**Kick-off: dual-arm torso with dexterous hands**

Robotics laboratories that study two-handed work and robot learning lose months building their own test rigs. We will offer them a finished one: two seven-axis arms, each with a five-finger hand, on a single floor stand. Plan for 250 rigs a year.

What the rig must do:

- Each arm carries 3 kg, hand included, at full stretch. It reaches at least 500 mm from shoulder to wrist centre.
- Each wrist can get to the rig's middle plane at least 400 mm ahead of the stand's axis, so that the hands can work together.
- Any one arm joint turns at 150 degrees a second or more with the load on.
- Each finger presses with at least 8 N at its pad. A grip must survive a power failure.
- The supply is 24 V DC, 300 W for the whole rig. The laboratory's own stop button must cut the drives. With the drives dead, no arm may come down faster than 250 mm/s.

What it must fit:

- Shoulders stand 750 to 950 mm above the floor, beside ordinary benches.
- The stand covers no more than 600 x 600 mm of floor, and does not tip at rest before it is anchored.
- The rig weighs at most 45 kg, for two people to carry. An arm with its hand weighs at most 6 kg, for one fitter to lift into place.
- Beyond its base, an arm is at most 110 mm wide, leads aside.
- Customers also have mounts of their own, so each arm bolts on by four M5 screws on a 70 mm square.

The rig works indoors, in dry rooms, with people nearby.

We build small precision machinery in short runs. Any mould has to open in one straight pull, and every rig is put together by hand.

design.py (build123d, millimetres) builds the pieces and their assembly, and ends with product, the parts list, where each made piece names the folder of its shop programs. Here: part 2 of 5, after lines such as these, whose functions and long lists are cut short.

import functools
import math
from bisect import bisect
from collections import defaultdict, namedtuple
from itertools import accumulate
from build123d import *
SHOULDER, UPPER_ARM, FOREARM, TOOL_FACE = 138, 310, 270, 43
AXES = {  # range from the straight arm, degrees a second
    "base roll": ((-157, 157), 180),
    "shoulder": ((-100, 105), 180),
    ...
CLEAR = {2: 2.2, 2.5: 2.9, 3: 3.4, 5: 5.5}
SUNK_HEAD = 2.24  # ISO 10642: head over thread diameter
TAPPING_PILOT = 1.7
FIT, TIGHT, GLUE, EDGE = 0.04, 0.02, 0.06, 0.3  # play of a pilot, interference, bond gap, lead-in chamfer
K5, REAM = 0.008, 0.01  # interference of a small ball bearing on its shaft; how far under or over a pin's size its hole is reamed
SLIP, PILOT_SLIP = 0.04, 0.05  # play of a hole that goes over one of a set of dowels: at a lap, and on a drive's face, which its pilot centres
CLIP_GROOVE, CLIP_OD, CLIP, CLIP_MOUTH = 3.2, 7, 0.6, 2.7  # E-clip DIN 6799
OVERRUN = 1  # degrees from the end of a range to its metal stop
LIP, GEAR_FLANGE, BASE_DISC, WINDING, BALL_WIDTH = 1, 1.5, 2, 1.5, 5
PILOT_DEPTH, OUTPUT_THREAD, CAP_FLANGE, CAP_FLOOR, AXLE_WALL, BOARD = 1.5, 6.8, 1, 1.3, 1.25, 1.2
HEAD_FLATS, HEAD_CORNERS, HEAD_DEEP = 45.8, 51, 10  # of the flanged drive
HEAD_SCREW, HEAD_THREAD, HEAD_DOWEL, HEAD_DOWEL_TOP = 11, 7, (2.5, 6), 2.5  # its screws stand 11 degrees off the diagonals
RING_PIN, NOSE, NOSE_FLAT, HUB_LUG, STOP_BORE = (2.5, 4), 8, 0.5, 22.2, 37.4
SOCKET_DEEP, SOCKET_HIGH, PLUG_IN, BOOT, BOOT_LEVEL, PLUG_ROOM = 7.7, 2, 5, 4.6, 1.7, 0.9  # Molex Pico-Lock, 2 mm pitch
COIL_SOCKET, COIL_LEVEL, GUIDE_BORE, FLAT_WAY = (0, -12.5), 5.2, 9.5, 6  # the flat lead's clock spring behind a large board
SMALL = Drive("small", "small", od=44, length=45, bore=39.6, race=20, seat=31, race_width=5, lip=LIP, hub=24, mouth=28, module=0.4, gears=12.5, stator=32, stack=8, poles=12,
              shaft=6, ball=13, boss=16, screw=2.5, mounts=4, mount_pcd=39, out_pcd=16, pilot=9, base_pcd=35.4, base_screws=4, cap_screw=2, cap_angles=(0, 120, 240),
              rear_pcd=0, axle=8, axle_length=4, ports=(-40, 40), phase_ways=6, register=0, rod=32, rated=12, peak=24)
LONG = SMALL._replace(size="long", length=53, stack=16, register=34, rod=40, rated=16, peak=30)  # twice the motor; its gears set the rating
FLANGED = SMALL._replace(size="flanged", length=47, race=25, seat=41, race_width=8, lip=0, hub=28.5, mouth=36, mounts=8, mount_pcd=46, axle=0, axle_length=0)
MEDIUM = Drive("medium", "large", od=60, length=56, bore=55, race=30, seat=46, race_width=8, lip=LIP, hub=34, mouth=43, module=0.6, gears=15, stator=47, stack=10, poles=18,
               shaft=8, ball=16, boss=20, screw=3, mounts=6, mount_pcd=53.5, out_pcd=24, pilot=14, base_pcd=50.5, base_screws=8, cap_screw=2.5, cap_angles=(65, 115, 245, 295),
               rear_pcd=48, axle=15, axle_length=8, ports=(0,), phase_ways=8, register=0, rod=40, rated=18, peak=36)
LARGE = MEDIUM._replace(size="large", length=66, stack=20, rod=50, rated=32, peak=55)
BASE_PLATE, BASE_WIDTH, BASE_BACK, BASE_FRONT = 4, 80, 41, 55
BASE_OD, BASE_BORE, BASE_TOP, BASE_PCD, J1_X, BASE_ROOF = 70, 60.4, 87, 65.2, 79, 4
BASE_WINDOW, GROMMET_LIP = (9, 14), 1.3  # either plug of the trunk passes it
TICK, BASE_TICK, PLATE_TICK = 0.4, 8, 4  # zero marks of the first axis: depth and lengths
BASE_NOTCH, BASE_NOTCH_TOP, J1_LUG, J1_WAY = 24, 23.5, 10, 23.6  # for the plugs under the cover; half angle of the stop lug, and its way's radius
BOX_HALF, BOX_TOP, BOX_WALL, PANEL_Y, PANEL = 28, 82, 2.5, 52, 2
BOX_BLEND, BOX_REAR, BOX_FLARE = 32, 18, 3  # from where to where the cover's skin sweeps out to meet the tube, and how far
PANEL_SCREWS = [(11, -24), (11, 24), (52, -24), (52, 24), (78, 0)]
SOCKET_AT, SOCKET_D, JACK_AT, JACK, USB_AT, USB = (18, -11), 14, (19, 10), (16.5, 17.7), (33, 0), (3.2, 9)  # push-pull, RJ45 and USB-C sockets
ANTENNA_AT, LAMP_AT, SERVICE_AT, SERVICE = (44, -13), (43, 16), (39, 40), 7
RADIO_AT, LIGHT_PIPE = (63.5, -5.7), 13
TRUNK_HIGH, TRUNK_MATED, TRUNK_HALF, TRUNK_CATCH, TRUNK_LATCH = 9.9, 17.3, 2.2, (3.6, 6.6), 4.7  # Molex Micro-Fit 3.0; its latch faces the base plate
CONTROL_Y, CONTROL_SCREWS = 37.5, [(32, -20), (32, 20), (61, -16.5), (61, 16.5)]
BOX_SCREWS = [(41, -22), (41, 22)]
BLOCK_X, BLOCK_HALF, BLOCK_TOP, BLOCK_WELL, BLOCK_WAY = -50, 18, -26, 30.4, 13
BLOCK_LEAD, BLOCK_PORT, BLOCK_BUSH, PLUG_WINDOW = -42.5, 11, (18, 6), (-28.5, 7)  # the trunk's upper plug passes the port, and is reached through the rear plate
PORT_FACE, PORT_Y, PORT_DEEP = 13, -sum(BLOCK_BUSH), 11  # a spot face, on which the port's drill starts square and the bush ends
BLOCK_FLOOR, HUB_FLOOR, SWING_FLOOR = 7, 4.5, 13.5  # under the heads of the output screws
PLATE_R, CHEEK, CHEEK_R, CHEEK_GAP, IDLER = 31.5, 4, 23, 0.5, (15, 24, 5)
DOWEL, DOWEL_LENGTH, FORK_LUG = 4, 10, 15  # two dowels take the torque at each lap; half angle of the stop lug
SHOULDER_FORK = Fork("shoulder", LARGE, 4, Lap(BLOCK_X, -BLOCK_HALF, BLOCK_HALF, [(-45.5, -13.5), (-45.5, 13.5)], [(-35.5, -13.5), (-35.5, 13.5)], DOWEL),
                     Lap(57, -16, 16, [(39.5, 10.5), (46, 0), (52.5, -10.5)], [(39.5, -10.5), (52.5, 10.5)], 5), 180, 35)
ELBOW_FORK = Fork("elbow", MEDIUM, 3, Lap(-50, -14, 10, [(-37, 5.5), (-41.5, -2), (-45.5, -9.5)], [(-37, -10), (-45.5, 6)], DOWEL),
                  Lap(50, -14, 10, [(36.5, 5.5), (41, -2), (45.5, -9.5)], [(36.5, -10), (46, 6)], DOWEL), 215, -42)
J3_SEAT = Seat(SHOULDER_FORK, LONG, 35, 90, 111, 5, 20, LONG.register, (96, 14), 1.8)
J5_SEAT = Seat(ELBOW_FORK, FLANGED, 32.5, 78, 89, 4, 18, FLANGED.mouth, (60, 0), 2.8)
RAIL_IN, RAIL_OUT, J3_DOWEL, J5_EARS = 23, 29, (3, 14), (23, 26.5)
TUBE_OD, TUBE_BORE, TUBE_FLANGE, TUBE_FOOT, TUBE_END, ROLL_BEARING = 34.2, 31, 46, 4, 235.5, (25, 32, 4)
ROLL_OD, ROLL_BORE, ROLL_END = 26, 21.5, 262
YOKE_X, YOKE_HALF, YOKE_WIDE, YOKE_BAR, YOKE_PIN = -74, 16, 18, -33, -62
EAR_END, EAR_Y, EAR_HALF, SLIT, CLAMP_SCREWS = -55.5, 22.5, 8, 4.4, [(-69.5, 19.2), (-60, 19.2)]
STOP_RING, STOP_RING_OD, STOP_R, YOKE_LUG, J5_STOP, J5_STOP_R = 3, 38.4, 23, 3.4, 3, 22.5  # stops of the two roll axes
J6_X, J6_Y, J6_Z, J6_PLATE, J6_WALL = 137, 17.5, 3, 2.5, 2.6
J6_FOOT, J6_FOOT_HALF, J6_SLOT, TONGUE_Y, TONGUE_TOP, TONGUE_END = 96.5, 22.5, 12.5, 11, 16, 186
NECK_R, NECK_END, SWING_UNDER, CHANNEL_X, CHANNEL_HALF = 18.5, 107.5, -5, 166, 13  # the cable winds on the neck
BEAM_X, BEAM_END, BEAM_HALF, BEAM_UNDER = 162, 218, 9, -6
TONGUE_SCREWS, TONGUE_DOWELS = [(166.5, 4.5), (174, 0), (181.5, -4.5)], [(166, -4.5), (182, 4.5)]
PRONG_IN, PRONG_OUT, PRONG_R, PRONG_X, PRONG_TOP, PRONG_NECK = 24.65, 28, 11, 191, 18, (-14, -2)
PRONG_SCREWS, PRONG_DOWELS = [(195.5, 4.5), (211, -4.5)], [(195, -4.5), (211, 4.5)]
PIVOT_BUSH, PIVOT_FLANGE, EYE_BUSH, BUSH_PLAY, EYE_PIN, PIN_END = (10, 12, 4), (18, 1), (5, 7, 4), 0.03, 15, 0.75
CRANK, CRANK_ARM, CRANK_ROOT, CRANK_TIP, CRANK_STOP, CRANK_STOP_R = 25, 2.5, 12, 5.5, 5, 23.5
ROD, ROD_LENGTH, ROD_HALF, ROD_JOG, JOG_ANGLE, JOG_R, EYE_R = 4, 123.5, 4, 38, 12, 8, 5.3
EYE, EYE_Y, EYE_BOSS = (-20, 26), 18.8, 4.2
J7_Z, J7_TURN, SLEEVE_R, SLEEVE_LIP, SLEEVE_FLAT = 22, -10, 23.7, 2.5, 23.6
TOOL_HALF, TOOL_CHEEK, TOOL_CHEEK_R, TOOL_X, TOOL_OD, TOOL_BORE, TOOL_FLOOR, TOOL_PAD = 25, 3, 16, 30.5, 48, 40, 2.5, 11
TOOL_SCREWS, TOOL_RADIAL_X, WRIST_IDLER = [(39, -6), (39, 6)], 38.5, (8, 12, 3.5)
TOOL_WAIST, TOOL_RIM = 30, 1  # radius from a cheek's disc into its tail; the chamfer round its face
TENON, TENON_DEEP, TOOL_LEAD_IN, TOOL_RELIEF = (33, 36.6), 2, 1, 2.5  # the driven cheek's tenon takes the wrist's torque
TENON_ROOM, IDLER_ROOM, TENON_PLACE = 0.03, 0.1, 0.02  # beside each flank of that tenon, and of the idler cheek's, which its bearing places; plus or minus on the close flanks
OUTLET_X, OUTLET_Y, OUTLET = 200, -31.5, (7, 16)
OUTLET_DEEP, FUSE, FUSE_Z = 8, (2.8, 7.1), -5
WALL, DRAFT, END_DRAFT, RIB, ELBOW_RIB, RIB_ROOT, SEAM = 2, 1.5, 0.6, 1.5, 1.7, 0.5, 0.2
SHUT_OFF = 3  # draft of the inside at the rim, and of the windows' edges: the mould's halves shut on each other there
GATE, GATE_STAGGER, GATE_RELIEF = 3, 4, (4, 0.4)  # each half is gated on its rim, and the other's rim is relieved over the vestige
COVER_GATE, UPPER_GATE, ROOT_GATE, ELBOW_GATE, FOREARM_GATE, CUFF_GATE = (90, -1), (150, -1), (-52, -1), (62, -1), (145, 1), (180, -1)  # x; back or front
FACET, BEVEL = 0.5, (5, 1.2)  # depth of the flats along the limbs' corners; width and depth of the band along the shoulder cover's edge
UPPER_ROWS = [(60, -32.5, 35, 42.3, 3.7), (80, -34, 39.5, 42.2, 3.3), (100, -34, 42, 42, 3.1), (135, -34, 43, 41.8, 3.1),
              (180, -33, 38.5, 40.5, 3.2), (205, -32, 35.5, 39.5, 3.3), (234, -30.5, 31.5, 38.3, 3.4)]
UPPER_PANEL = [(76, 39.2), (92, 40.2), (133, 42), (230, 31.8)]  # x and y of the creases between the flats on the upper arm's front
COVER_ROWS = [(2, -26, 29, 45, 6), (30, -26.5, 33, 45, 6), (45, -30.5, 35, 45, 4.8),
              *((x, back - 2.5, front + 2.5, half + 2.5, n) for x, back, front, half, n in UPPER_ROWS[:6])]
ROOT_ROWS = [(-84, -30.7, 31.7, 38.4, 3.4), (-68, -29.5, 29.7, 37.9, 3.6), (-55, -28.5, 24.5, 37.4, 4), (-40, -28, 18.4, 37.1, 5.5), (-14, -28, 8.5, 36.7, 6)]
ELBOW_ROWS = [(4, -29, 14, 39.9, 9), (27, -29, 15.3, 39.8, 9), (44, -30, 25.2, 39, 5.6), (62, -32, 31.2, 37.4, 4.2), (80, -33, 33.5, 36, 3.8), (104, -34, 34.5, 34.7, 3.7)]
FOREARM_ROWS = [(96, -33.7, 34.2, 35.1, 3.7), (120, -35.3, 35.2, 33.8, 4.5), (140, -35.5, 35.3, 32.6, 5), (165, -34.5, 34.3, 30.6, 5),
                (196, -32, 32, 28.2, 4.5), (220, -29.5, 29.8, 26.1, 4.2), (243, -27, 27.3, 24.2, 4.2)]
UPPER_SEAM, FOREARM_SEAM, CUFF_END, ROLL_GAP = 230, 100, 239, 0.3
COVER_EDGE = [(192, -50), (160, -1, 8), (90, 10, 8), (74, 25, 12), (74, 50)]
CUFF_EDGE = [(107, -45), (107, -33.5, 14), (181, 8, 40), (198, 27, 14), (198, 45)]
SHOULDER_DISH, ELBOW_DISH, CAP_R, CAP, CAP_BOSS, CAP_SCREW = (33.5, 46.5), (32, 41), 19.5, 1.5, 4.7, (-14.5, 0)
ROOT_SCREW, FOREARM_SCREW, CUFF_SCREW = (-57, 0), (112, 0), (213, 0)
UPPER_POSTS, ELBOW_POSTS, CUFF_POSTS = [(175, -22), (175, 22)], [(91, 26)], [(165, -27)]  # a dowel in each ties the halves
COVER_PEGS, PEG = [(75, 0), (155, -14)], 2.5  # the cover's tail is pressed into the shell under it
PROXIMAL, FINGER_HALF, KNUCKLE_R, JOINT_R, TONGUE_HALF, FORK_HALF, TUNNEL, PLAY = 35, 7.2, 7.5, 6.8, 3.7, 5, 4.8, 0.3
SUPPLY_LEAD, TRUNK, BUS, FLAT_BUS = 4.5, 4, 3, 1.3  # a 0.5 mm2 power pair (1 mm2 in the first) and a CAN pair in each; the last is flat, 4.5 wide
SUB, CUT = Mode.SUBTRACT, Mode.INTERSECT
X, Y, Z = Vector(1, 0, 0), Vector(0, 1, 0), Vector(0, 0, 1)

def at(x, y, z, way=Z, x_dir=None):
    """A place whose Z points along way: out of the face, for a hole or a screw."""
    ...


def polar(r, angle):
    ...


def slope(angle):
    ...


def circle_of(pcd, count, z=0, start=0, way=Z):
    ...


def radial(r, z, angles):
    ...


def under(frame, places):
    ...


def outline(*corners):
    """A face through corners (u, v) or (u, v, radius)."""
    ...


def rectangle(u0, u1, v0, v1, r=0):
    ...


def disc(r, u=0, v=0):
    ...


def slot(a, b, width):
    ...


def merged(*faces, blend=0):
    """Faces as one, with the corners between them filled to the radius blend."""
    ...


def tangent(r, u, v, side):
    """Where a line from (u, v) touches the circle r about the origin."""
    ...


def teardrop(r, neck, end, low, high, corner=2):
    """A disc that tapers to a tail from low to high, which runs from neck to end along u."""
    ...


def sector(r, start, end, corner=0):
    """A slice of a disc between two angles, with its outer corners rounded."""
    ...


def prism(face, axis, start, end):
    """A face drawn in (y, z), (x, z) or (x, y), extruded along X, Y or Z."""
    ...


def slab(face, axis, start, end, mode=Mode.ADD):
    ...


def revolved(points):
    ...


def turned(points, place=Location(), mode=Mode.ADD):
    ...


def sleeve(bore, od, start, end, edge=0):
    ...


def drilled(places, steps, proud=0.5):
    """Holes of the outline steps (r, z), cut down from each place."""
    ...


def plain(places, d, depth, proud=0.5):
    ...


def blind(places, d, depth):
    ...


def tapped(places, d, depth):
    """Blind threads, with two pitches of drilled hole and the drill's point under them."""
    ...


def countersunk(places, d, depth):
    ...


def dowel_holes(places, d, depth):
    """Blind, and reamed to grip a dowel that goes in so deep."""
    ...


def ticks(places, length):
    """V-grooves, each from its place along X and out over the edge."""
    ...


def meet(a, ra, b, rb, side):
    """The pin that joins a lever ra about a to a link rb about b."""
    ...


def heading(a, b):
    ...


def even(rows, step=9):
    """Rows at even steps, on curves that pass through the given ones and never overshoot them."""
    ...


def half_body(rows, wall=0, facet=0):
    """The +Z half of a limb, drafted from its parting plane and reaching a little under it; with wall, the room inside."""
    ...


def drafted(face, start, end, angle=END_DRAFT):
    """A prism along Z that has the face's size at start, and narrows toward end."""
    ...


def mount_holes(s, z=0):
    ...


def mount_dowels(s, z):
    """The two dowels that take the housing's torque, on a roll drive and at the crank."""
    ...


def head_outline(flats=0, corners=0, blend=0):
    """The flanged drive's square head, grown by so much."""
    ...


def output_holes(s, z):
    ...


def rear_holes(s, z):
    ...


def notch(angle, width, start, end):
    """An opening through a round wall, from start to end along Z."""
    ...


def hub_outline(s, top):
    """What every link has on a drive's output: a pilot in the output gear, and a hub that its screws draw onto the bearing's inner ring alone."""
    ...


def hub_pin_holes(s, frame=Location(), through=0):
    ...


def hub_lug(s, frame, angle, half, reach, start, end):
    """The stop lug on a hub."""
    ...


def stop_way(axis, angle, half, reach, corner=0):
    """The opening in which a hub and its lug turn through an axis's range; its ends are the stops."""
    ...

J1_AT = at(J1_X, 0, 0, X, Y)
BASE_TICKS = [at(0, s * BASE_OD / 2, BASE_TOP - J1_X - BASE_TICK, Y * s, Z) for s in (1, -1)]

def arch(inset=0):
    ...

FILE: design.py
def make_cable_bush():
    """Slit, so that it goes on behind the plug; squeezed into the shoulder block, it grips the trunk."""
    with BuildPart() as bush:
        turned(sleeve(TRUNK, BLOCK_PORT + 2 * TIGHT, 0, BLOCK_BUSH[1], EDGE))
        slab(rectangle(0, BLOCK_PORT, -0.05, 0.05), "Z", 0, BLOCK_BUSH[1], SUB)
    return bush.part


def base_tube_outline():
    bottom, top, od = BASE_PLATE - J1_X, BASE_TOP - J1_X, BASE_OD / 2
    return [(BASE_BORE / 2, bottom, 0.5), (od, bottom, EDGE), (od, top, 0.5), (od - 4, top, EDGE), (od - 4, BASE_ROOF),
            (STOP_BORE / 2, BASE_ROOF), (STOP_BORE / 2, 0), (BASE_BORE / 2, 0)]


def make_base_tube():
    """In the frame of the first drive."""
    with BuildPart() as tube:
        turned(base_tube_outline())
        plain(mount_holes(LARGE, BASE_ROOF), CLEAR[3], BASE_ROOF + 1)
        tapped(circle_of(BASE_PCD, 6, BASE_PLATE - J1_X, 30, -Z), 3, 7.5)
        notch(180, BASE_WINDOW[1], -J1_X, BASE_PLATE + BASE_WINDOW[0] - J1_X)
        notch(0, BASE_NOTCH, -J1_X, BASE_NOTCH_TOP - J1_X)
        slab(stop_way("base roll", 0, J1_LUG, J1_WAY, 2.1), "Z", 0, BASE_ROOF, SUB)
        ticks(BASE_TICKS, BASE_TICK)
    return tube.part


def make_electronics_cover():
    board_top = CONTROL_Y + BOARD
    with BuildPart() as cover:
        slab(arch(), "Y", BOX_REAR, PANEL_Y)
        with BuildSketch(Plane.YZ.offset(BASE_PLATE), mode=Mode.PRIVATE) as blend:
            with BuildLine():
                TangentArc((BOX_BLEND, BOX_HALF), (BOX_REAR, BOX_HALF + BOX_FLARE), tangent=(-1, 0))
                Polyline((BOX_REAR, BOX_HALF + BOX_FLARE), (BOX_REAR, BOX_HALF - 1), (BOX_BLEND, BOX_HALF - 1), (BOX_BLEND, BOX_HALF))
            make_face()
        side = extrude(blend.sketch, BOX_TOP - BOX_HALF - BASE_PLATE, X)
        revolve(side.faces().sort_by(Axis.X)[-1], Axis((BOX_TOP - BOX_HALF, 0, 0), Y), 180)
        mirror(side, Plane.XY)
        slab(arch(BOX_WALL), "Y", BOX_REAR, PANEL_Y, SUB)
        for x, z in PANEL_SCREWS:
            slab(disc(3.2, x, z), "Y", board_top + 4, PANEL_Y)
        for x, z in CONTROL_SCREWS:
            slab(slot((x, z), (x + 2 * (x > 50), math.copysign(23.3, z)), 5.6), "Y", board_top, board_top + 9)
        for y, z in BOX_SCREWS:
            slab(disc(3.5, y, z), "X", BASE_PLATE, BASE_PLATE + BOX_WALL + 1.5)
        slab(disc(BASE_OD / 2 + 0.1), "X", 0, BASE_TOP, SUB)
        slab(rectangle(0, board_top + PLAY, -BASE_NOTCH / 2, BASE_NOTCH / 2), "X", 0, BASE_PLATE + BOX_WALL, SUB)  # for the trunk's latch and the board's edge
        blind([at(x, PANEL_Y, z, Y) for x, z in PANEL_SCREWS], TAPPING_PILOT, 7)
        plain([at(x, board_top, z, -Y) for x, z in CONTROL_SCREWS], TAPPING_PILOT, 10)
        plain([at(BASE_PLATE, y, z, -X) for y, z in BOX_SCREWS], 4, BOX_WALL + 2)
        plain([at(*SERVICE_AT, BOX_HALF)], SERVICE, BOX_WALL + 0.3)
    return cover.part


def make_panel():
    with BuildPart() as panel:
        slab(arch(0.3), "Y", PANEL_Y, PANEL_Y + PANEL)
        for (x, z), d in [*((p, 2.4) for p in PANEL_SCREWS), (SOCKET_AT, SOCKET_D + 0.3), (ANTENNA_AT, 6.6), (LAMP_AT, 3.2)]:
            slab(disc(d / 2, x, z), "Y", PANEL_Y, PANEL_Y + PANEL, SUB)
        for (x, z), (high, wide) in ((JACK_AT, JACK), (USB_AT, USB)):
            slab(rectangle(x - high / 2 - 0.3, x + high / 2 + 0.3, z - wide / 2 - 0.3, z + wide / 2 + 0.3, 0.4), "Y", PANEL_Y, PANEL_Y + PANEL, SUB)
    return panel.part


def control_outline():
    """The controller's edge, in (x, -z) of the base."""
    side = [(4.6, 7, 2), (9.5, 17, 2), (9.5, 23.5, 2), (61, 23.5, 2), (75, 14, 2)]
    return outline(*((x, -v, r) for x, v, r in side), *side[::-1])


def make_controller_board():
    with BuildPart() as board:
        slab(control_outline(), "Z", 0, BOARD)
        plain([at(x, -z, BOARD) for x, z in CONTROL_SCREWS], 2.4, BOARD + 1)
    return board.part


def make_power_socket():
    foot = CONTROL_Y + BOARD - PANEL_Y - PANEL
    with BuildPart() as socket:  # push-pull socket for a 14 mm panel hole; it stands on the controller, and its nut is outside
        turned([(0, foot), (6, foot), (6, -PANEL - 2), (8, -PANEL - 2), (8, -PANEL), (SOCKET_D / 2, -PANEL), (SOCKET_D / 2, 1.8, EDGE), (5, 1.8), (5, -6), (0, -6)])
    return socket.part


def make_power_plug():
    with BuildPart() as plug:
        turned([(0, -6), (4.97, -6), (4.97, 1.8), (6, 1.8), (6, 5), (7, 5), (7, 21, 0.6), (5.6, 21), (5.6, 23), (6.2, 23), (6.2, 31), (3.8, 38), (0, 38)])
    return plug.part


def make_antenna():
    with BuildPart() as antenna:  # on an SMA bulkhead jack
        turned([(0, -6), (3.175, -6), (3.175, 0), (4.5, 0), (4.5, 3), (5, 3), (4.4, 19, 1.2), (0, 19)])
    return antenna.part


def make_lamp():
    with BuildPart() as lamp:
        turned([(0, -LIGHT_PIPE), (1.57, -LIGHT_PIPE), (1.57, 0), (2.2, 0), (2.2, 0.8, 0.5), (0, 0.8)])
    return lamp.part


def make_jack(size, mouth, high, corner=0):
    """An upright shielded socket, from the controller through the panel."""
    with BuildPart() as jack:
        slab(rectangle(-size[0] / 2, size[0] / 2, -size[1] / 2, size[1] / 2, corner + 0.3), "Z", 0, high)
        slab(rectangle(-mouth[0] / 2, mouth[0] / 2, -mouth[1] / 2, mouth[1] / 2, corner), "Z", high / 3, high, SUB)
    return jack.part


def trunk_section(play=0):
    return outline((play - 1.6, play - 6), (1.6 - play, play - 6), (1.6 - play, 5 - play), (0.6 - play, 6 - play), (play - 1.6, 6 - play))


def make_trunk_socket():
    out, level = TRUNK_CATCH
    with BuildPart() as socket:
        slab(rectangle(-TRUNK_HALF, TRUNK_HALF, -7.8, 7.8), "Z", 0, TRUNK_HIGH)
        slab(outline((-TRUNK_HALF, level), (-out, level), (-TRUNK_HALF, TRUNK_HIGH - 0.5)), "Y", -1.4, 1.4)
        slab(trunk_section(), "Z", 3, TRUNK_HIGH, SUB)
    return socket.part


def make_trunk_plug():
    """Its latch rides over the socket's ramp, and lets go when its tail is pressed."""
    arm, hook, root = -TRUNK_CATCH[0] - 0.1, TRUNK_CATCH[1] - 0.1, TRUNK_HIGH + 3
    with BuildPart() as plug:
        slab(trunk_section(0.02), "Z", 3, TRUNK_HIGH)
        slab(rectangle(-TRUNK_HALF, TRUNK_HALF, -6.4, 6.4), "Z", TRUNK_HIGH, TRUNK_MATED)
        slab(outline((-TRUNK_LATCH, hook - 1.8), (arm, hook - 1.8), (arm + 0.8, hook), (arm, hook), (arm, root), (-TRUNK_HALF, root), (-TRUNK_HALF, root + 1),
                     (arm, root + 1), (arm, TRUNK_MATED), (-TRUNK_LATCH, TRUNK_MATED)), "Y", -1.7, 1.7)
    return plug.part


# ================================================================ shoulder and elbow forks
J1_OUT = Pos(-SHOULDER, 0, 0) * J1_AT


def drive_at(fork):
    """The drive lies across the fork, its bus socket toward the link before."""
    return at(0, 0, fork.drive.length / 2, Z, Vector(*polar(1, fork.port), 0))


def plate_face(fork):
    return fork.drive.length / 2 + fork.plate


def cheek_face(fork):
    return plate_face(fork) + CHEEK_GAP + CHEEK


def on_side(points, z, side):
    return [at(x, y, side * z, Z * side) for x, y in points]


def lap_holes(lap, face, side, thick):
    """In the plate of a lap."""
    countersunk(on_side(lap.screws, face, side), 3, thick + 1)
    plain(on_side(lap.dowels, face, side), lap.dowel + SLIP, thick + 1)


def lap_threads(lap, face, side, thick, depth):
    """In what a plate of that thickness lies on."""
    tapped(on_side(lap.screws, face, side), 3, depth)
    dowel_holes(on_side(lap.dowels, face, side), lap.dowel, DOWEL_LENGTH - thick)


def plate_tick(side):
    return [at(BLOCK_X + PLATE_TICK, 0, side * plate_face(SHOULDER_FORK), Z * side, -X)]


def make_shoulder_block():
    fork, r, half = SHOULDER_FORK, BASE_OD / 2, LARGE.length / 2
    floor, top = J1_X - SHOULDER - LIP + BLOCK_FLOOR, BLOCK_X - J1_X + SHOULDER
    with BuildPart() as block:
        slab(merged(disc(r), rectangle(-BLOCK_HALF, BLOCK_HALF, -r - 5, r + 5), blend=7), "X", BLOCK_X, BLOCK_TOP)
        side = [(BLOCK_X - 1, r + 1), (BLOCK_X + 2.5, r + 1), (BLOCK_TOP - 7, BLOCK_HALF + 2.5, 10), (BLOCK_TOP + 1, BLOCK_HALF + 2)]
        slab(outline(*side, *((x, -y, *c) for x, y, *c in side[::-1])), "Z", -half, half, CUT)
        slab(disc(LARGE.od / 2 + 0.5), "Z", -half, half, SUB)
        turned(hub_outline(LARGE, top), J1_OUT)
        hub_lug(LARGE, J1_OUT, 0, J1_LUG, J1_WAY - 2.1, 0.3, top)
        slab(disc(BLOCK_WELL / 2), "X", floor, 0, SUB)
        slab(rectangle(-BLOCK_WAY / 2, BLOCK_WAY / 2, -half - 1, 0), "X", BLOCK_X + 4, 0, SUB)  # way to the shoulder drive's socket
        plain(under(J1_OUT, output_holes(LARGE, BLOCK_FLOOR - LIP)), CLEAR[3], BLOCK_FLOOR + 1)
        hub_pin_holes(LARGE, J1_OUT, BLOCK_FLOOR)
        drilled([at(BLOCK_LEAD, PORT_Y, 0, -Y)], [(PORT_FACE / 2, 0), (BLOCK_PORT / 2, 0), (BLOCK_PORT / 2, -PORT_DEEP)], r)
        for s in (-1, 1):
            lap_threads(fork.foot, half, s, fork.plate, 7)
    return block.part


def make_side_plate(fork, side):
    """Holds the drive by its front face (side 1) or by its rear cap (side -1)."""
    s, frame, inner, outer, foot = fork.drive, drive_at(fork), side * fork.drive.length / 2, side * plate_face(fork), fork.foot
    with BuildPart() as plate:
        slab(merged(disc(PLATE_R), rectangle(foot.end, 0, foot.low, foot.high, 1.5), blend=4), "Z", inner, outer)
        slab(stop_way(fork.axis, 0, FORK_LUG, HUB_LUG + 0.4) if side > 0 else disc(IDLER[1] / 2 + CHEEK_GAP), "Z", inner, outer, SUB)
        countersunk(under(frame, mount_holes(s, fork.plate) if side > 0 else rear_holes(s, -s.length - fork.plate)), 3, fork.plate + 1)
        lap_holes(foot, plate_face(fork), side, fork.plate)
        if fork is SHOULDER_FORK:
            ticks(plate_tick(side), PLATE_TICK)
        if fork is SHOULDER_FORK and side < 0:
            x, wide = PLUG_WINDOW
            slab(slot((x, (wide - BLOCK_WAY) / 2), (x, (BLOCK_WAY - wide) / 2), wide), "Z", inner, outer, SUB)
    return plate.part


def cheek_outline(fork):
    return teardrop(CHEEK_R, CHEEK_R - 1, fork.tail.end, fork.tail.low, fork.tail.high)


def make_driven_cheek(fork):
    s, frame, face = fork.drive, drive_at(fork), cheek_face(fork)
    floor, well = s.length / 2 - LIP + HUB_FLOOR, disc(s.hub / 2 - 1.8)
    if fork is SHOULDER_FORK:  # a post stays in the well, for the cover's screw
        well = (well - disc(2.5, *CAP_SCREW)).face()
        well = well.fillet_2d(1.8, [v for v in well.vertices() if abs(v.Y) > 1])
    with BuildPart() as cheek:
        slab(cheek_outline(fork), "Z", face - CHEEK, face)
        turned(hub_outline(s, fork.plate + CHEEK_GAP), frame)
        hub_lug(s, frame, -fork.port, FORK_LUG, HUB_LUG, 0.3, fork.plate + CHEEK_GAP)
        slab(well, "Z", floor, face, SUB)
        plain(under(frame, output_holes(s, HUB_FLOOR - LIP)), CLEAR[3], HUB_FLOOR + 1)
        hub_pin_holes(s, frame, HUB_FLOOR)
        lap_holes(fork.tail, face, 1, CHEEK)
        if fork is SHOULDER_FORK:
            tapped([at(*CAP_SCREW, face)], 2.5, 5.5)
    return cheek.part


def make_idler_cheek(fork):
    face = cheek_face(fork)
    with BuildPart() as cheek:
        slab(cheek_outline(fork), "Z", -face, CHEEK - face)
        slab(disc((IDLER[1] - TIGHT / 2) / 2), "Z", -face, CHEEK - face, SUB)
        slab(slot(polar(IDLER[1] / 2 + 6, fork.notch), polar(PLATE_R + 2, fork.notch), FLAT_WAY), "Z", -face, CHEEK - face, SUB)  # the flat lead lies in it
        lap_holes(fork.tail, face, -1, CHEEK)
        if fork is SHOULDER_FORK:
            plain(on_side([CAP_SCREW], face, -1), 2.5, CHEEK + 1)
    return cheek.part


def seat_at(seat):
    return at(seat.face, 0, 0, X, Y if seat is J3_SEAT else -Y)


def roll_stop(axis):
    """Half the angle that each of a roll axis's two stop teeth fills."""
    low, high = AXES[axis][0]
    return (360 + low - high - 2 * OVERRUN) / 4


def make_roll_seat(seat):
    """A window frame between the cheeks; the roll drive hangs in it by its front face."""
    fork, tail, front, place = seat.fork, seat.fork.tail, seat.face + seat.plate, seat_at(seat)
    wide, window = cheek_face(fork) - CHEEK, seat.face - seat.drive.length - seat.entry - max(seat.drive.axle_length + 0.4, 1.6)
    edge = [(seat.rear, wide), (tail.end, wide, 1), (tail.end + 5, RAIL_OUT, 5), (front, RAIL_OUT, 2)]
    with BuildPart() as frame:
        slab(outline(*edge, *((x, -z, *r) for x, z, *r in edge[::-1])), "Y", -seat.half, seat.half)
        slab(outline((window, -RAIL_IN, 4.2), (seat.face - 4.2, -RAIL_IN), (seat.face - 4.2, RAIL_IN), (window, RAIL_IN, 4.2)), "Y", -seat.half, seat.half, SUB)
        slab(slot((seat.face - 4.2, 1.5 - RAIL_IN), (seat.face - 4.2, RAIL_IN - 1.5), 8.4), "Y", -seat.half, seat.half, SUB)
        for s, y in ((-1, tail.low), (1, tail.high)):
            slab(rectangle(0, seat.neck, -wide, wide), "Y", y, s * seat.half, SUB)
            lap_threads(tail, wide, s, CHEEK, 2 * fork.plate - 1)
            plain(on_side([seat.screw], RAIL_OUT, s), 2.5, 8)
        if seat is J3_SEAT:  # its bore centres both the drive and the tube
            plain(under(place, mount_holes(LONG, seat.plate)), CLEAR[2.5], seat.plate + 1)
            plain(under(place, mount_dowels(LONG, seat.plate)), J3_DOWEL[0] - REAM, seat.plate + 1)
        else:
            ears = (disc(J5_EARS[1]) & rectangle(-J5_EARS[0], J5_EARS[0], -RAIL_OUT, RAIL_OUT)).face()
            slab(merged(ears, rectangle(-seat.half, seat.half, 2 - RAIL_OUT, RAIL_OUT - 2), blend=6.5), "X", seat.face, front)
            countersunk(under(place, mount_holes(FLANGED, seat.plate)), 2.5, seat.plate + 1)
            plain(under(place, mount_dowels(FLANGED, seat.plate)), HEAD_DOWEL[0] + PILOT_SLIP, seat.plate + 1)
            add(prism(sector(J5_STOP_R, -roll_stop("forearm roll"), roll_stop("forearm roll")), "Z", seat.plate, seat.plate + J5_STOP).moved(place))
        add(prism(disc(seat.hole / 2), "Z", 0, seat.plate + J5_STOP).moved(place), mode=SUB)
    return frame.part


def upper_arm_tube_outline():
    start, end, bore, seat = J3_SEAT.plate, TUBE_END - J3_SEAT.face, TUBE_BORE / 2, (ROLL_BEARING[1] - TIGHT / 2) / 2
    spigot, od = (J3_SEAT.hole - FIT) / 2, TUBE_OD / 2
    return [(bore, start - 3), (spigot, start - 3, EDGE), (spigot, start), (TUBE_FLANGE / 2, start), (TUBE_FLANGE / 2, start + TUBE_FOOT, EDGE), (od, start + TUBE_FOOT),
            (od, end, EDGE), (seat, end, EDGE), (seat, end - ROLL_BEARING[2]), (bore, end - ROLL_BEARING[2])]


def make_upper_arm_tube():
    """In the frame of the third drive, as is the roll shaft."""
    with BuildPart() as tube:
        turned(upper_arm_tube_outline())
        plain(mount_holes(LONG, J3_SEAT.plate + TUBE_FOOT), CLEAR[2.5], TUBE_FOOT + 1)
        plain(mount_dowels(LONG, J3_SEAT.plate + TUBE_FOOT), J3_DOWEL[0] + PILOT_SLIP, TUBE_FOOT + 1)
    return tube.part


def make_stop_ring():
    """Bonded on the tube's end; its tooth meets the flanks of the yoke's lug."""
    swept = Rot(0, 0, AXES["upper-arm roll"][0][1] + OVERRUN)
    flank = [tuple((swept * Pos(r, YOKE_LUG)).position)[:2] for r in (TUBE_OD / 2, STOP_R)]
    with BuildPart() as ring:
        slab(merged(disc(STOP_RING_OD / 2), outline(*flank, *((u, -v) for u, v in flank[::-1]))), "Z", 0, STOP_RING)
        slab(disc(TUBE_OD / 2 + 0.1), "Z", 0, STOP_RING, SUB)
    return ring.part

def roll_shaft_outline():
    shoulder, end = TUBE_END - ROLL_BEARING[2] - J3_SEAT.face, ROLL_END - J3_SEAT.face
    seat, spigot, step = (ROLL_BEARING[0] + 2 * K5) / 2, (ROLL_BEARING[0] - FIT) / 2, shoulder + ROLL_BEARING[2]
    return [*hub_outline(SMALL, 2)[:5], (ROLL_OD / 2, 2, EDGE), (ROLL_OD / 2, shoulder), (seat, shoulder), (seat, step), (spigot, step + EDGE), (spigot, end, 0.5),
            (ROLL_BORE / 2, end), (ROLL_BORE / 2, HUB_FLOOR - LIP), (0, HUB_FLOOR - LIP)]


def make_roll_shaft():
    with BuildPart() as shaft:
        turned(roll_shaft_outline())
        plain(output_holes(SMALL, HUB_FLOOR - LIP), CLEAR[2.5], HUB_FLOOR + 1)
        hub_pin_holes(SMALL, through=HUB_FLOOR)
        plain([at(0, ROLL_OD / 2, UPPER_ARM + YOKE_PIN - J3_SEAT.face, Y)], DOWEL + REAM, ROLL_OD + 1)
    return shaft.part


def make_elbow_yoke():
    """Slides onto the roll shaft; a cross pin clocks it, and two screws across its slit clamp it."""
    fork, foot, half, lug = ELBOW_FORK, ELBOW_FORK.foot, MEDIUM.length / 2, STOP_RING_OD / 2 + 0.4
    edge = [(YOKE_X, YOKE_WIDE), (foot.end, YOKE_WIDE, 4.2), (foot.end, half), (YOKE_BAR, half)]
    with BuildPart() as yoke:
        slab(outline(*edge, *((x, -z, *r) for x, z, *r in edge[::-1])), "Y", -YOKE_HALF, YOKE_HALF)
        slab(outline((YOKE_X - 4, lug), (YOKE_X, lug), (YOKE_X, YOKE_WIDE - 1), (YOKE_X + 10, YOKE_WIDE - 1), (YOKE_X + 10, YOKE_WIDE), (YOKE_X + 7, YOKE_WIDE, 4.2),
                     (YOKE_X + 2, STOP_R), (YOKE_X - 4, STOP_R)), "Y", -YOKE_LUG, YOKE_LUG)
        slab(rectangle(YOKE_X, EAR_END, -EAR_HALF, EAR_HALF), "Y", YOKE_HALF, EAR_Y)
        for s, y in ((-1, foot.low), (1, foot.high)):
            slab(rectangle(foot.end + 3, 0, -half, half), "Y", y, s * YOKE_HALF, SUB)
            lap_threads(foot, half, s, fork.plate, 6)
            plain(on_side([ROOT_SCREW], YOKE_WIDE, s), 2.5, 7)
        slab(disc(ROLL_BEARING[0] / 2), "X", YOKE_X, ROLL_END - UPPER_ARM, SUB)
        slab(slot((YOKE_X - SLIT, 0), (EAR_END + SLIT / 2, 0), SLIT), "Y", 10, EAR_Y, SUB)
        plain(on_side(CLAMP_SCREWS, EAR_HALF, 1), CLEAR[3], EAR_HALF)
        plain(on_side(CLAMP_SCREWS, EAR_HALF, -1), 3, EAR_HALF)
        plain([at(YOKE_PIN, 0, YOKE_WIDE)], DOWEL - REAM, 2 * YOKE_WIDE + 1)
    return yoke.part


# ================================================================ forearm and wrist
J6_AT, J7_OUT = at(J6_X, J6_Y, J6_Z, Y, X), at(0, 0, J7_Z, Z, -X)
J5_OUT, J6_DRIVE, J7_AT = seat_at(J5_SEAT) * Rot(0, 0, 30), J6_AT * Rot(0, 0, 90), J7_OUT * Rot(0, 0, J7_TURN)
PIVOT_SCREWS = [at(0, s * PRONG_OUT, 0, Y * s) for s in (1, -1)]  # one lies flush in the end of each trunnion
CRANK_Z = J6_PLATE + 0.5
ROD_Z = CRANK_Z + CRANK_ARM + 0.1  # above the sixth drive's face, as is the crank
EYE_Z = EYE_Y - J6_Y
PIN_TOP = ROD + 0.05 + CLIP + 0.05 + PIN_END  # above the rod's underside


def swing_linkage(angle):
    """The crank's angle, its pin and the wrist's eye, in the frame of the wrist-swing drive."""
    eye = (J6_AT.inverse() * Pos(FOREARM, 0, 0) * Rot(0, angle, 0) * Pos(EYE[0], 0, EYE[1])).position
    pin = meet((0, 0), CRANK, (eye.X, eye.Y), ROD_LENGTH, 1)
    return heading((0, 0), pin), pin, (eye.X, eye.Y)


def crank_stops():
    """Where the two bosses stand that the crank's flanks meet."""
    low, high = AXES["wrist swing"][0]
    aside = math.degrees(math.acos((CRANK_ROOT - CRANK_TIP) / CRANK) - math.acos((CRANK_ROOT + CRANK_STOP / 2) / CRANK_STOP_R))
    return [polar(CRANK_STOP_R, swing_linkage(end)[0] + way * aside) for end, way in ((low - OVERRUN, 1), (high + OVERRUN, -1))]


def make_swing_seat():
    """Stands on the forearm-roll output, carries the wrist-swing drive across the forearm, and ends in a channel for the beam."""
    top, foot, deep, low, middle = J6_Y + J6_PLATE, J5_SEAT.face + SWING_FLOOR, SWING_UNDER, -15, Pos(J6_X, J6_Z)
    u, v = tangent(HEAD_CORNERS / 2 + J6_WALL, CHANNEL_X - J6_X, CHANNEL_HALF - J6_Z, 1)
    channel = outline((J6_X, -CHANNEL_HALF), (TONGUE_END, -CHANNEL_HALF, 2), (TONGUE_END, CHANNEL_HALF, 2), (CHANNEL_X, CHANNEL_HALF, 4.2), (J6_X + u, J6_Z + v))
    plan = merged(rectangle(J6_FOOT, J6_X, -J6_FOOT_HALF, J6_FOOT_HALF), head_outline(J6_WALL, J6_WALL).moved(middle), channel, blend=4.2)
    with BuildPart() as seat:
        slab(plan, "Y", low, top)
        slab(rectangle(foot, 200, -40, 40), "Y", low, deep, SUB)
        slab(rectangle(foot, J6_X, -J6_SLOT, J6_SLOT, 3.2), "Y", deep, TONGUE_Y, SUB)
        slab(rectangle(J6_X, 200, -BEAM_HALF - FIT, BEAM_HALF + FIT), "Y", deep, TONGUE_Y, SUB)
        slab(rectangle(BEAM_X, 200, -40, 40), "Y", TONGUE_TOP, top, SUB)
        slab((rectangle(-40, 40, -40, 40) - disc(NECK_R)).face(), "X", J6_FOOT, NECK_END, SUB)
        slab(rectangle(J6_FOOT, NECK_END, -40, 40), "Y", J6_Y, top, SUB)  # a flat behind the stop lug
        slab(head_outline(0.1, 0.3, 5.2).moved(middle), "Y", deep, J6_Y, SUB)
        slab(disc(FLANGED.mouth / 2, J6_X, J6_Z), "Y", J6_Y, top, SUB)
        for u, v in crank_stops():
            add(prism(disc(CRANK_STOP / 2 - 0.01, u, v), "Z", J6_PLATE, ROD_Z - PLAY).moved(J6_AT))
        turned(hub_outline(FLANGED, J6_FOOT - J5_SEAT.face), J5_OUT)
        hub_lug(FLANGED, seat_at(J5_SEAT), 180, roll_stop("forearm roll"), J5_STOP_R, J5_SEAT.plate + 0.3, J6_FOOT - J5_SEAT.face)
        plain(under(J5_OUT, output_holes(FLANGED, SWING_FLOOR)), CLEAR[2.5], SWING_FLOOR + 1)
        hub_pin_holes(FLANGED, J5_OUT)
        countersunk(under(J6_AT, mount_holes(FLANGED, J6_PLATE)), 2.5, J6_PLATE + 1)
        plain(under(J6_DRIVE, mount_dowels(FLANGED, J6_PLATE)), HEAD_DOWEL[0] + PILOT_SLIP, J6_PLATE + 1)
        countersunk(on_top(TONGUE_SCREWS, TONGUE_TOP), 3, 6)
        plain(on_top(TONGUE_DOWELS, TONGUE_TOP), DOWEL + SLIP, 6)
        for s in (-1, 1):
            tapped(on_side([FOREARM_SCREW], J6_FOOT_HALF, s), 2.5, 6)
    return seat.part


def on_top(points, y):
    return [at(x, y, z, Y) for x, z in points]


def prong_tip(side):
    """A prong's outer edge, from its tip back into the cuff."""
    return [(x, side * y, *r) for x, y, *r in ((FOREARM + PRONG_R, PRONG_IN), (FOREARM + PRONG_R, PRONG_OUT), (246, PRONG_OUT, 6), (240.5, 24.2, 4.2))]


def pivot_seat(*edge):
    """Trims a prong to the plan whose edge runs from its round tip and back, and bores it for its bush."""
    ends = [tangent(PRONG_R, x - FOREARM, z, side) for (x, z, *_), side in ((edge[0], -1), (edge[-1], 1))]
    slab(merged(disc(PRONG_R, FOREARM), outline((FOREARM + ends[0][0], ends[0][1]), *edge, (FOREARM + ends[1][0], ends[1][1]))), "Y", -PRONG_OUT, PRONG_OUT, CUT)
    slab(disc((PIVOT_BUSH[1] - TIGHT) / 2, FOREARM), "Y", -PRONG_OUT, PRONG_OUT, SUB)


def make_forearm_beam():
    inner = [(228, -20.3, 4.2), (236, -21.8, 4.2), (243.6, -21.8, 4.2), (247, -PRONG_IN, 4.2)]
    with BuildPart() as beam:
        slab(outline((BEAM_X, BEAM_UNDER, 2), (BEAM_X, TONGUE_Y), (BEAM_END, TONGUE_Y, 2), (BEAM_END, -8, 4.2), *inner, *prong_tip(-1), (225, -24.2, 8), (209, BEAM_UNDER, 8)),
             "Z", -PRONG_R, PRONG_R)
        pivot_seat((250, BEAM_HALF), (0, BEAM_HALF), (0, -BEAM_HALF), (250, -BEAM_HALF))
        tapped(on_top(TONGUE_SCREWS + PRONG_SCREWS, TONGUE_Y), 3, 8.2)
        dowel_holes(on_top(TONGUE_DOWELS + PRONG_DOWELS, TONGUE_Y), DOWEL, DOWEL_LENGTH / 2)
        plain([at(*CUFF_SCREW, BEAM_HALF)], 2.5, 2 * BEAM_HALF + 1)
    return beam.part


def make_wrist_prong():
    """Its neck stands aside, so that the push rod passes."""
    (low, high), rise = PRONG_NECK, BEAM_END - 1
    inner = [(PRONG_X, TONGUE_Y), (BEAM_END + 3, TONGUE_Y, 4.2), (231, 19, 4.2), (241.5, 19, 4.2), (247, PRONG_IN, 4.2)]
    with BuildPart() as prong:
        slab(outline((PRONG_X, PRONG_TOP), *inner, *prong_tip(1), (223, 24.2, 6), (rise, PRONG_TOP, 4.2)), "Z", low, PRONG_R)
        pivot_seat((251, BEAM_HALF, 4.2), (244, high, 4.2), (BEAM_END, high), (BEAM_END, BEAM_HALF), (0, BEAM_HALF), (0, low), (235, low, 4.2), (244, -BEAM_HALF, 4.2))
        slab(rectangle(0, BEAM_END, PRONG_TOP, PRONG_OUT), "Z", high, PRONG_R, SUB)
        countersunk(on_top(PRONG_SCREWS, PRONG_TOP), 3, 7)
        plain(on_top(PRONG_DOWELS, PRONG_TOP), DOWEL + SLIP, 7)
    return prong.part


def eye_pin_outline(foot, stock=0):
    """From foot up through an eye whose underside is z = 0, to the groove of its E-clip."""
    r, groove, collar = EYE_BUSH[0] / 2 + stock, CLIP_GROOVE / 2, ROD + 0.05
    return [(0, foot), (r, foot), (r, collar), (groove, collar), (groove, PIN_TOP - PIN_END), (r, PIN_TOP - PIN_END), (r, PIN_TOP, 0.2), (0, PIN_TOP)]


def make_eye_pin():
    foot, (r, z), *rest = eye_pin_outline(PIN_TOP - EYE_PIN)
    with BuildPart() as pin:
        turned([foot, (r, z, 0.5), *rest])
    return pin.part


def make_crank(stock=0):
    """One piece with its pin; stock is left on that for grinding."""
    hub, top = CRANK_ROOT, CRANK_Z + CRANK_ARM
    flank = math.degrees(math.acos((hub - CRANK_TIP) / CRANK))
    (a, b), (c, d) = polar(hub, flank), polar(CRANK_TIP, flank)
    with BuildPart() as crank:
        turned(hub_outline(FLANGED, CRANK_Z))
        slab(merged(disc(hub), disc(CRANK_TIP, CRANK), outline((a, -b), (CRANK + c, -d), (CRANK + c, d), (a, b))), "Z", CRANK_Z, top)
        turned(eye_pin_outline(top - ROD_Z, stock), Pos(CRANK, 0, ROD_Z))
        countersunk(output_holes(FLANGED, top), 2.5, 9)
        hub_pin_holes(FLANGED)
    return crank.part


def make_push_rod():
    """From the crank pin to the wrist's eye, with a shallow joggle between their levels."""
    start, end = -EYE_R - 1, ROD_LENGTH + EYE_R + 1
    low, lag = ROD_JOG + (ROD_Z - EYE_Z) / math.tan(math.radians(JOG_ANGLE)), ROD * math.tan(math.radians(JOG_ANGLE / 2))
    side = outline((start, ROD_Z), (ROD_JOG, ROD_Z, JOG_R), (low, EYE_Z, JOG_R + ROD), (end, EYE_Z),
                   (end, EYE_Z + ROD), (low + lag, EYE_Z + ROD, JOG_R), (ROD_JOG + lag, ROD_Z + ROD, JOG_R + ROD), (start, ROD_Z + ROD))
    with BuildPart() as rod:
        slab(side, "Y", -20, 20)
        slab(merged(rectangle(0, ROD_LENGTH, -ROD_HALF, ROD_HALF), disc(EYE_R), disc(EYE_R, ROD_LENGTH), blend=3), "Z", EYE_Z - 1, ROD_Z + ROD + 1, CUT)
        plain([at(x, 0, ROD_Z + ROD) for x in (0, ROD_LENGTH)], EYE_BUSH[1] - TIGHT, 12)
    return rod.part


def make_pivot_bush():
    (bore, od, length), (flange, thick) = PIVOT_BUSH, PIVOT_FLANGE
    with BuildPart() as bush:
        turned([(bore / 2, -thick, EDGE), (flange / 2, -thick), (flange / 2, 0), (od / 2, 0), (od / 2, length - thick, EDGE), (bore / 2, length - thick)])
    return bush.part


def make_wrist_body():
    rear, front, lug, (x, z) = J7_Z - SMALL.length + CAP_FLANGE, J7_Z + SLEEVE_LIP, EYE_Y - PLAY, EYE
    flats = [[tangent(SLEEVE_R, -s * 8, s * SLEEVE_FLAT, 1), (-s * 8, s * SLEEVE_FLAT), (s * 8, s * SLEEVE_FLAT), tangent(SLEEVE_R, s * 8, s * SLEEVE_FLAT, -1)] for s in (1, -1)]
    with BuildPart() as wrist:
        slab(merged(disc(SLEEVE_R), outline(*flats[0], *flats[1])), "Z", rear, front)
        slab(rectangle(-30, 30, -SLEEVE_FLAT, SLEEVE_FLAT), "Z", rear, front, CUT)
        slab(outline(tangent(SLEEVE_R, x - EYE_BOSS, 7, 1), (x - EYE_BOSS, 7), (x - EYE_BOSS, lug), (x + 7, lug), (x + 7, 0)), "Z", z - 7, front)
        slab(merged(disc(EYE_BOSS, x, z), rectangle(x - EYE_BOSS, x + EYE_BOSS, front, z)), "Y", 7, lug)
        for s in (-1, 1):
            trunnion = (PIVOT_BUSH[0] - BUSH_PLAY) / 2
            turned([(0, SLEEVE_FLAT), (trunnion, SLEEVE_FLAT), (trunnion, PRONG_OUT, EDGE), (0, PRONG_OUT)], at(0, 0, 0, Y * s))
        drilled(PIVOT_SCREWS, [(SUNK_HEAD * 1.5, 0), (1.5, 1.5 - SUNK_HEAD * 1.5), (1.5, -8)])
        slab(disc((SMALL.od + FIT) / 2), "Z", rear, J7_Z, SUB)
        slab(disc(SMALL.mouth / 2), "Z", J7_Z, front, SUB)
        countersunk(under(J7_AT, mount_holes(SMALL, SLEEVE_LIP)), 2.5, SLEEVE_LIP + 1)
        notch(180 + J7_TURN + SMALL.ports[1], 12.4, rear, J7_Z + SMALL.z_cap + PLUG_ROOM)  # for the drive's bus plug
        dowel_holes([at(x, lug, z, Y)], EYE_BUSH[0], EYE_PIN - PIN_TOP - PLAY)
    return wrist.part


def tool_cheek(side, room):
    with BuildPart(mode=Mode.PRIVATE) as plate:
        slab(merged(disc(TOOL_CHEEK_R), rectangle(0, TOOL_FACE, -TOOL_PAD, TOOL_PAD, 2), blend=TOOL_WAIST), "Z", side * TOOL_HALF, side * (TOOL_HALF + TOOL_CHEEK))
        chamfer(plate.faces().sort_by(Axis((0, 0, 0), Z * side))[-1].edges(), TOOL_RIM)
    add(plate.part)
    slab(rectangle(TENON[0] + room, TENON[1] - room, -TOOL_PAD, TOOL_PAD), "Z", side * (TOOL_HALF - TENON_DEEP + 0.1), side * TOOL_HALF)
    countersunk(on_side(TOOL_SCREWS, TOOL_HALF + TOOL_CHEEK, side), 2.5, TOOL_CHEEK + 1)


def make_driven_tool_cheek():
    with BuildPart() as cheek:
        tool_cheek(1, TENON_ROOM)
        turned(hub_outline(SMALL, TOOL_HALF - J7_Z), J7_OUT)
        countersunk(under(J7_OUT, output_holes(SMALL, TOOL_HALF + TOOL_CHEEK - J7_Z)), 2.5, 9)
        hub_pin_holes(SMALL, J7_OUT)
    return cheek.part


WRIST_IDLER_Z = J7_Z - SMALL.length - CHEEK_GAP


def make_idler_tool_cheek():
    with BuildPart() as cheek:
        tool_cheek(-1, IDLER_ROOM)
        slab(disc(WRIST_IDLER[1] / 2 + 2.5), "Z", -TOOL_HALF, WRIST_IDLER_Z)
        slab(disc((WRIST_IDLER[1] - TIGHT / 2) / 2), "Z", WRIST_IDLER_Z - WRIST_IDLER[2], WRIST_IDLER_Z, SUB)
        slab(disc(WRIST_IDLER[1] / 2 - 1), "Z", WRIST_IDLER_Z - WRIST_IDLER[2] - 0.2, WRIST_IDLER_Z, SUB)
    return cheek.part


def tool_radials(r):
    return under(at(0, 0, 0, X, Y), radial(r, TOOL_RADIAL_X, (45, 135, 225, 315)))


def make_tool_seat():
    with BuildPart() as seat:
        slab(merged(disc(TOOL_OD / 2), rectangle(-TOOL_PAD, TOOL_PAD, -TOOL_HALF, TOOL_HALF), blend=4.2), "X", TOOL_X, TOOL_FACE)
        drilled([at(TOOL_FACE, 0, 0, X)], [(TOOL_BORE / 2 + TOOL_LEAD_IN, 0), (TOOL_BORE / 2, -TOOL_LEAD_IN), (TOOL_BORE / 2, TOOL_X + TOOL_FLOOR - TOOL_FACE)])
        slab(disc(TOOL_BORE / 2 - 5), "X", TOOL_X, TOOL_FACE, SUB)
        slab(rectangle(-TOOL_OD, 0, -4.5, 4.5), "X", TOOL_FACE - 7, TOOL_FACE, SUB)  # the hand's lead goes in here
        countersunk(tool_radials(TOOL_OD / 2 - 0.2), 2.5, 5)
        for s in (-1, 1):
            slab(rectangle(*TENON, -TOOL_OD, TOOL_OD), "Z", s * (TOOL_HALF - TENON_DEEP), s * TOOL_HALF, SUB)
            plain(on_side(TOOL_SCREWS, TOOL_HALF, s), 2.5, 7)
    return seat.part


def make_outlet():
    with BuildPart() as outlet:  # XT30 (2+2): 24 V and CAN for the tool
        slab(rectangle(-OUTLET[0] / 2, OUTLET[0] / 2, -OUTLET[1] / 2, OUTLET[1] / 2), "Z", -OUTLET_DEEP, 0.6)
        slab(rectangle(-2.6, 2.6, -7, 7), "Z", -4, 0.6, SUB)
    return outlet.part


def make_outlet_plug():
    with BuildPart() as plug:
        slab(rectangle(-2.57, 2.57, -6.97, 6.97), "Z", -4, 0.6)
        slab(rectangle(-3, 3, -7.3, 7.3, 1.5), "Z", 0.6, 9)
    return plug.part


# ================================================================ shells: halves that meet in a fine seam on z = 0 and pull along Z
Shell = namedtuple("Shell", "outer room inside windows recesses gate")
TOP, BELOW, BOSS_R, WELL_R, WELL = 50, -3, 3.9, 2.5, 2.9


def dish(size, wall=0):
    """The round end of a shell over a joint's cheek; with wall, the room inside."""
    r, top = size[0] - wall, size[1] - wall - CAP * wall / 4
    return revolved([(0, BELOW - wall), (r + 1.1, BELOW - wall), (r, top - 6 + wall / 2), (r - 4.5 + wall / 4, top - 1), (r - 11, top), (0, top)])


def skin_height(rows, x, y):
    """How far the skin stands from the parting plane at x, y."""
    _, back, front, half, n = min(even(rows, 1), key=lambda row: abs(row[0] - x))
    return half * (1 - abs((2 * y - back - front) / (front - back)) ** n) ** (1 / n)


def screw_seat(rows, x, y):
    return round(skin_height(rows, x, y) - WELL, 1)


def screw_boss(rows, x, y, foot):
    """A boss that stands on the frame at foot, and the well and hole of its screw."""
    seat, place = screw_seat(rows, x, y), Pos(x, y)
    boss = revolved([(0, foot), (2.8, foot), (3.1, seat - 2.5), (BOSS_R, seat - 1.6), (BOSS_R + 0.2, TOP), (0, TOP)]) if seat - foot > 3 else \
        revolved([(0, foot), (BOSS_R, foot), (BOSS_R + 0.2, TOP), (0, TOP)])
    well = revolved([(0, foot - 0.5), (1.4, foot - 0.5), (1.6, seat), (WELL_R, seat), (WELL_R + 0.3, TOP + 1), (0, TOP + 1)])
    return boss.moved(place), well.moved(place)


def rib(x, y0, y1, cutout, thick=RIB):
    """A cross rib that hugs the frame and leaves a cable way along the parting plane."""
    blade = prism(outline((x - thick / 2 + 0.2, 3), (x + thick / 2 - 0.2, 3), (x + thick / 2 + 0.25, TOP), (x - thick / 2 - 0.25, TOP)), "Y", y0, y1)
    return blade.cut(prism(cutout, "X", x - 2, x + 2))


def stepped_gate(y0, y1, high, step, wide=27):
    """Hugs a frame from y0 to y1 above the height step, and stays wide under it."""
    return outline((-wide - 1, BELOW), (wide + 1, BELOW), (wide, step), (y1 + 0.35, step), (y1 + 0.2, high + 0.2), (y0 - 0.2, high + 0.2), (y0 - 0.35, step), (-wide, step))


def seam_post(x, y):
    """A post from the skin down to the parting plane, cored up to the wall; it grips a dowel."""
    grip = DOWEL / 2 - TIGHT
    return revolved([(grip, SEAM / 2), (3, SEAM / 2), (3.5, TOP), (grip - 0.45, TOP), (grip, DOWEL_LENGTH / 2 + 0.5)]).moved(Pos(x, y))


def cover_peg(x, y, d, reach):
    """A peg under the shoulder cover, or its hole in the shell."""
    skin = skin_height(UPPER_ROWS, x, y)
    return revolved([(0, skin - reach), (d / 2, skin - reach), (d / 2, skin + 0.3), (d / 2 + 0.1, TOP), (0, TOP)]).moved(Pos(x, y))


def opening(face, top):
    """A window that has the face's outline at the height top, and widens down through the parting plane."""
    foot = BELOW - 3
    return drafted(Face(face.outer_wire().offset_2d((top - foot) * slope(SHUT_OFF), Kind.INTERSECTION)), foot, top, SHUT_OFF)


def gate_x(shell, side):
    return shell.gate[0] + side * GATE_STAGGER


def gate_relief(shell, side):
    """A shallow step in the rim, opposite the other half's gate."""
    x, half, top = gate_x(shell, -side), GATE_RELIEF[0] / 2, SEAM / 2 + GATE_RELIEF[1]
    return prism(outline((x - half - 1, BELOW), (x + half + 1, BELOW), (x + half, top), (x - half, top)), "Y", 0, 60 * shell.gate[1])


def cap_recess(size):
    return revolved([(0, size[1] - CAP), (CAP_R + 0.1, size[1] - CAP), (CAP_R + 0.3, TOP), (0, TOP)])


def bevelled(body, beyond):
    """A band sloped toward the skin's edge, where that lies beyond x."""
    wide, deep = BEVEL
    skin = max((face for face in body.faces() if face.geom_type == GeomType.BSPLINE), key=lambda face: face.area)
    rim, wedges = Wire([edge for edge in skin.edges() if edge.center().X > beyond and edge.center().Z > 0]), []
    for k in range(61):
        spot, out = rim @ (k / 60), skin.normal_at(rim @ (k / 60))
        inward = out.cross(rim % (k / 60)).normalized()
        inward *= math.copysign(1, -inward.X - inward.Y)
        wedges.append(Wire.make_polygon([spot + inward * (u * wide) + out * (v * deep) for u, v in ((-0.3, -1.3), (1.2, 0.2), (-0.3, 2))]))
    return body.cut(Solid.make_loft(wedges))


def shell_of(rows, gate, keep, bosses=(), ribs=(), posts=(), windows=(), recesses=(), end=None, facet=FACET, panel=()):
    """keep: the outline that the half covers. windows are cut from the parting plane up, recesses from outside down; the front is flat along panel."""
    outer, room, half_way = half_body(rows, 0, facet), half_body(rows, WALL), half_body(rows, WALL / 2)
    if panel:
        behind = outline((50, -60), (50, panel[0][1]), *panel, (250, panel[-1][1]), (250, -60))
        outer, room, half_way = (solid & drafted(behind.translate(-Y * wall), BELOW, TOP, draft)
                                 for solid, wall, draft in ((outer, 0, DRAFT), (room, WALL - 0.3, SHUT_OFF), (half_way, WALL / 2, DRAFT)))
    if end:
        outer, room, half_way = (solid.fuse(dish(end, wall)) for solid, wall in ((outer, 0), (room, WALL), (half_way, WALL / 2)))
    for blade in ribs:
        slotted = room.cut(blade).solid()
        room = slotted.fillet(RIB_ROOT, new_edges(room, blade, combined=slotted))
    inside = [solid for feature in (*(boss for boss, _ in bosses), *posts) for solid in (feature & half_way).solids()]
    return Shell(outer & drafted(keep, BELOW - 1, TOP), room, inside, list(windows), [*recesses, *(well for _, well in bosses)], gate)


@functools.cache
def shoulder_cover():
    fork, top = SHOULDER_FORK, SHOULDER_DISH[1]
    rim, place = plate_face(fork) + CHEEK_GAP, Pos(*CAP_SCREW)
    window = prism(outline((-60, BELOW - 3), (52, BELOW - 3), (48.5, 18, 30), (36, rim, 10), (-60, rim)), "Y", -60, 60)
    post = revolved([(0, cheek_face(fork)), (3.6, cheek_face(fork)), (3.8, top), (0, top)]).moved(place)
    sunk, bore, head = top - CAP - 0.8, CLEAR[2.5] / 2, SUNK_HEAD * 1.25
    hole = revolved([(0, cheek_face(fork) - 0.5), (bore, cheek_face(fork) - 0.5), (bore, sunk + bore - head), (head, sunk), (head + 0.1, top), (0, top)]).moved(place)
    centre = revolved([(0, top - 6), (CAP_BOSS / 2, top - 6), (CAP_BOSS / 2 + 0.1, top), (0, top)]), revolved([(0, top - 7), (0.95, top - 7), (1, top), (0, top)])
    shell = shell_of(COVER_ROWS, COVER_GATE, outline((-45, 50), (-45, -50), *COVER_EDGE), [(post, hole), centre], [], [cover_peg(*xy, PEG + 2 * TIGHT, 2.4) for xy in COVER_PEGS],
                     [window], [cap_recess(SHOULDER_DISH)], SHOULDER_DISH, facet=0)
    return shell._replace(outer=bevelled(shell.outer, 60))


@functools.cache
def upper_arm_shell():
    hug = disc(TUBE_OD / 2 + 0.2)
    return shell_of(UPPER_ROWS, UPPER_GATE, rectangle(64, UPPER_SEAM - ROLL_GAP, -50, 50), [screw_boss(UPPER_ROWS, *J3_SEAT.screw, RAIL_OUT)],
                    [rib(x, -50, 50, hug) for x in (126, 182)], [seam_post(*xy) for xy in UPPER_POSTS], recesses=[cover_peg(*xy, PEG, 4) for xy in COVER_PEGS], panel=UPPER_PANEL)


@functools.cache
def elbow_root_shell():
    r, start = ELBOW_DISH[0] + 0.7, UPPER_SEAM + ROLL_GAP - UPPER_ARM
    keep = outline((start, -45), (-19.5, -45), (-19.5, -10), (-29, 0), (-29, 45), (start, 45))
    window = revolved([(0, BELOW - 3), (r + (TOP - BELOW + 3) * slope(SHUT_OFF), BELOW - 3), (r, TOP), (0, TOP)])
    return shell_of(ROOT_ROWS, ROOT_GATE, keep, [screw_boss(ROOT_ROWS, *ROOT_SCREW, YOKE_WIDE)], [rib(-64, -50, 50, stepped_gate(-YOKE_HALF, YOKE_HALF, YOKE_WIDE, 13, 34))], windows=[window])


@functools.cache
def elbow_shell():
    rim = plate_face(ELBOW_FORK) + CHEEK_GAP
    window = opening(outline((-60, -60), (18.6, -60), (18.6, -27), (30.1, 0), (30.1, 60), (-60, 60)), rim)
    return shell_of(ELBOW_ROWS, ELBOW_GATE, rectangle(-45, FOREARM_SEAM - ROLL_GAP, -50, 50), [screw_boss(ELBOW_ROWS, *J5_SEAT.screw, RAIL_OUT)],
                    [rib(84, -50, 50, stepped_gate(-J5_SEAT.half, J5_SEAT.half, RAIL_OUT, RAIL_IN - 2), ELBOW_RIB)], [seam_post(*xy) for xy in ELBOW_POSTS],
                    [window], [cap_recess(ELBOW_DISH)], ELBOW_DISH)


@functools.cache
def forearm_shell(side):
    keep = outline((FOREARM_SEAM + ROLL_GAP, 45), (FOREARM_SEAM + ROLL_GAP, -45), *CUFF_EDGE)
    ring = HEAD_FLATS / 2 + J6_WALL + side * J6_Z
    ribs = [rib(NECK_END + 2, -10, 50, stepped_gate(SWING_UNDER, J6_Y + J6_PLATE, J6_FOOT_HALF, J6_FOOT_HALF - 4, 36)),
            rib(J6_X, -14, J6_Y, stepped_gate(SWING_UNDER, J6_Y + J6_PLATE, ring, ring - 3))]
    return shell_of(FOREARM_ROWS, FOREARM_GATE, keep, [screw_boss(FOREARM_ROWS, *FOREARM_SCREW, J6_FOOT_HALF)], ribs)
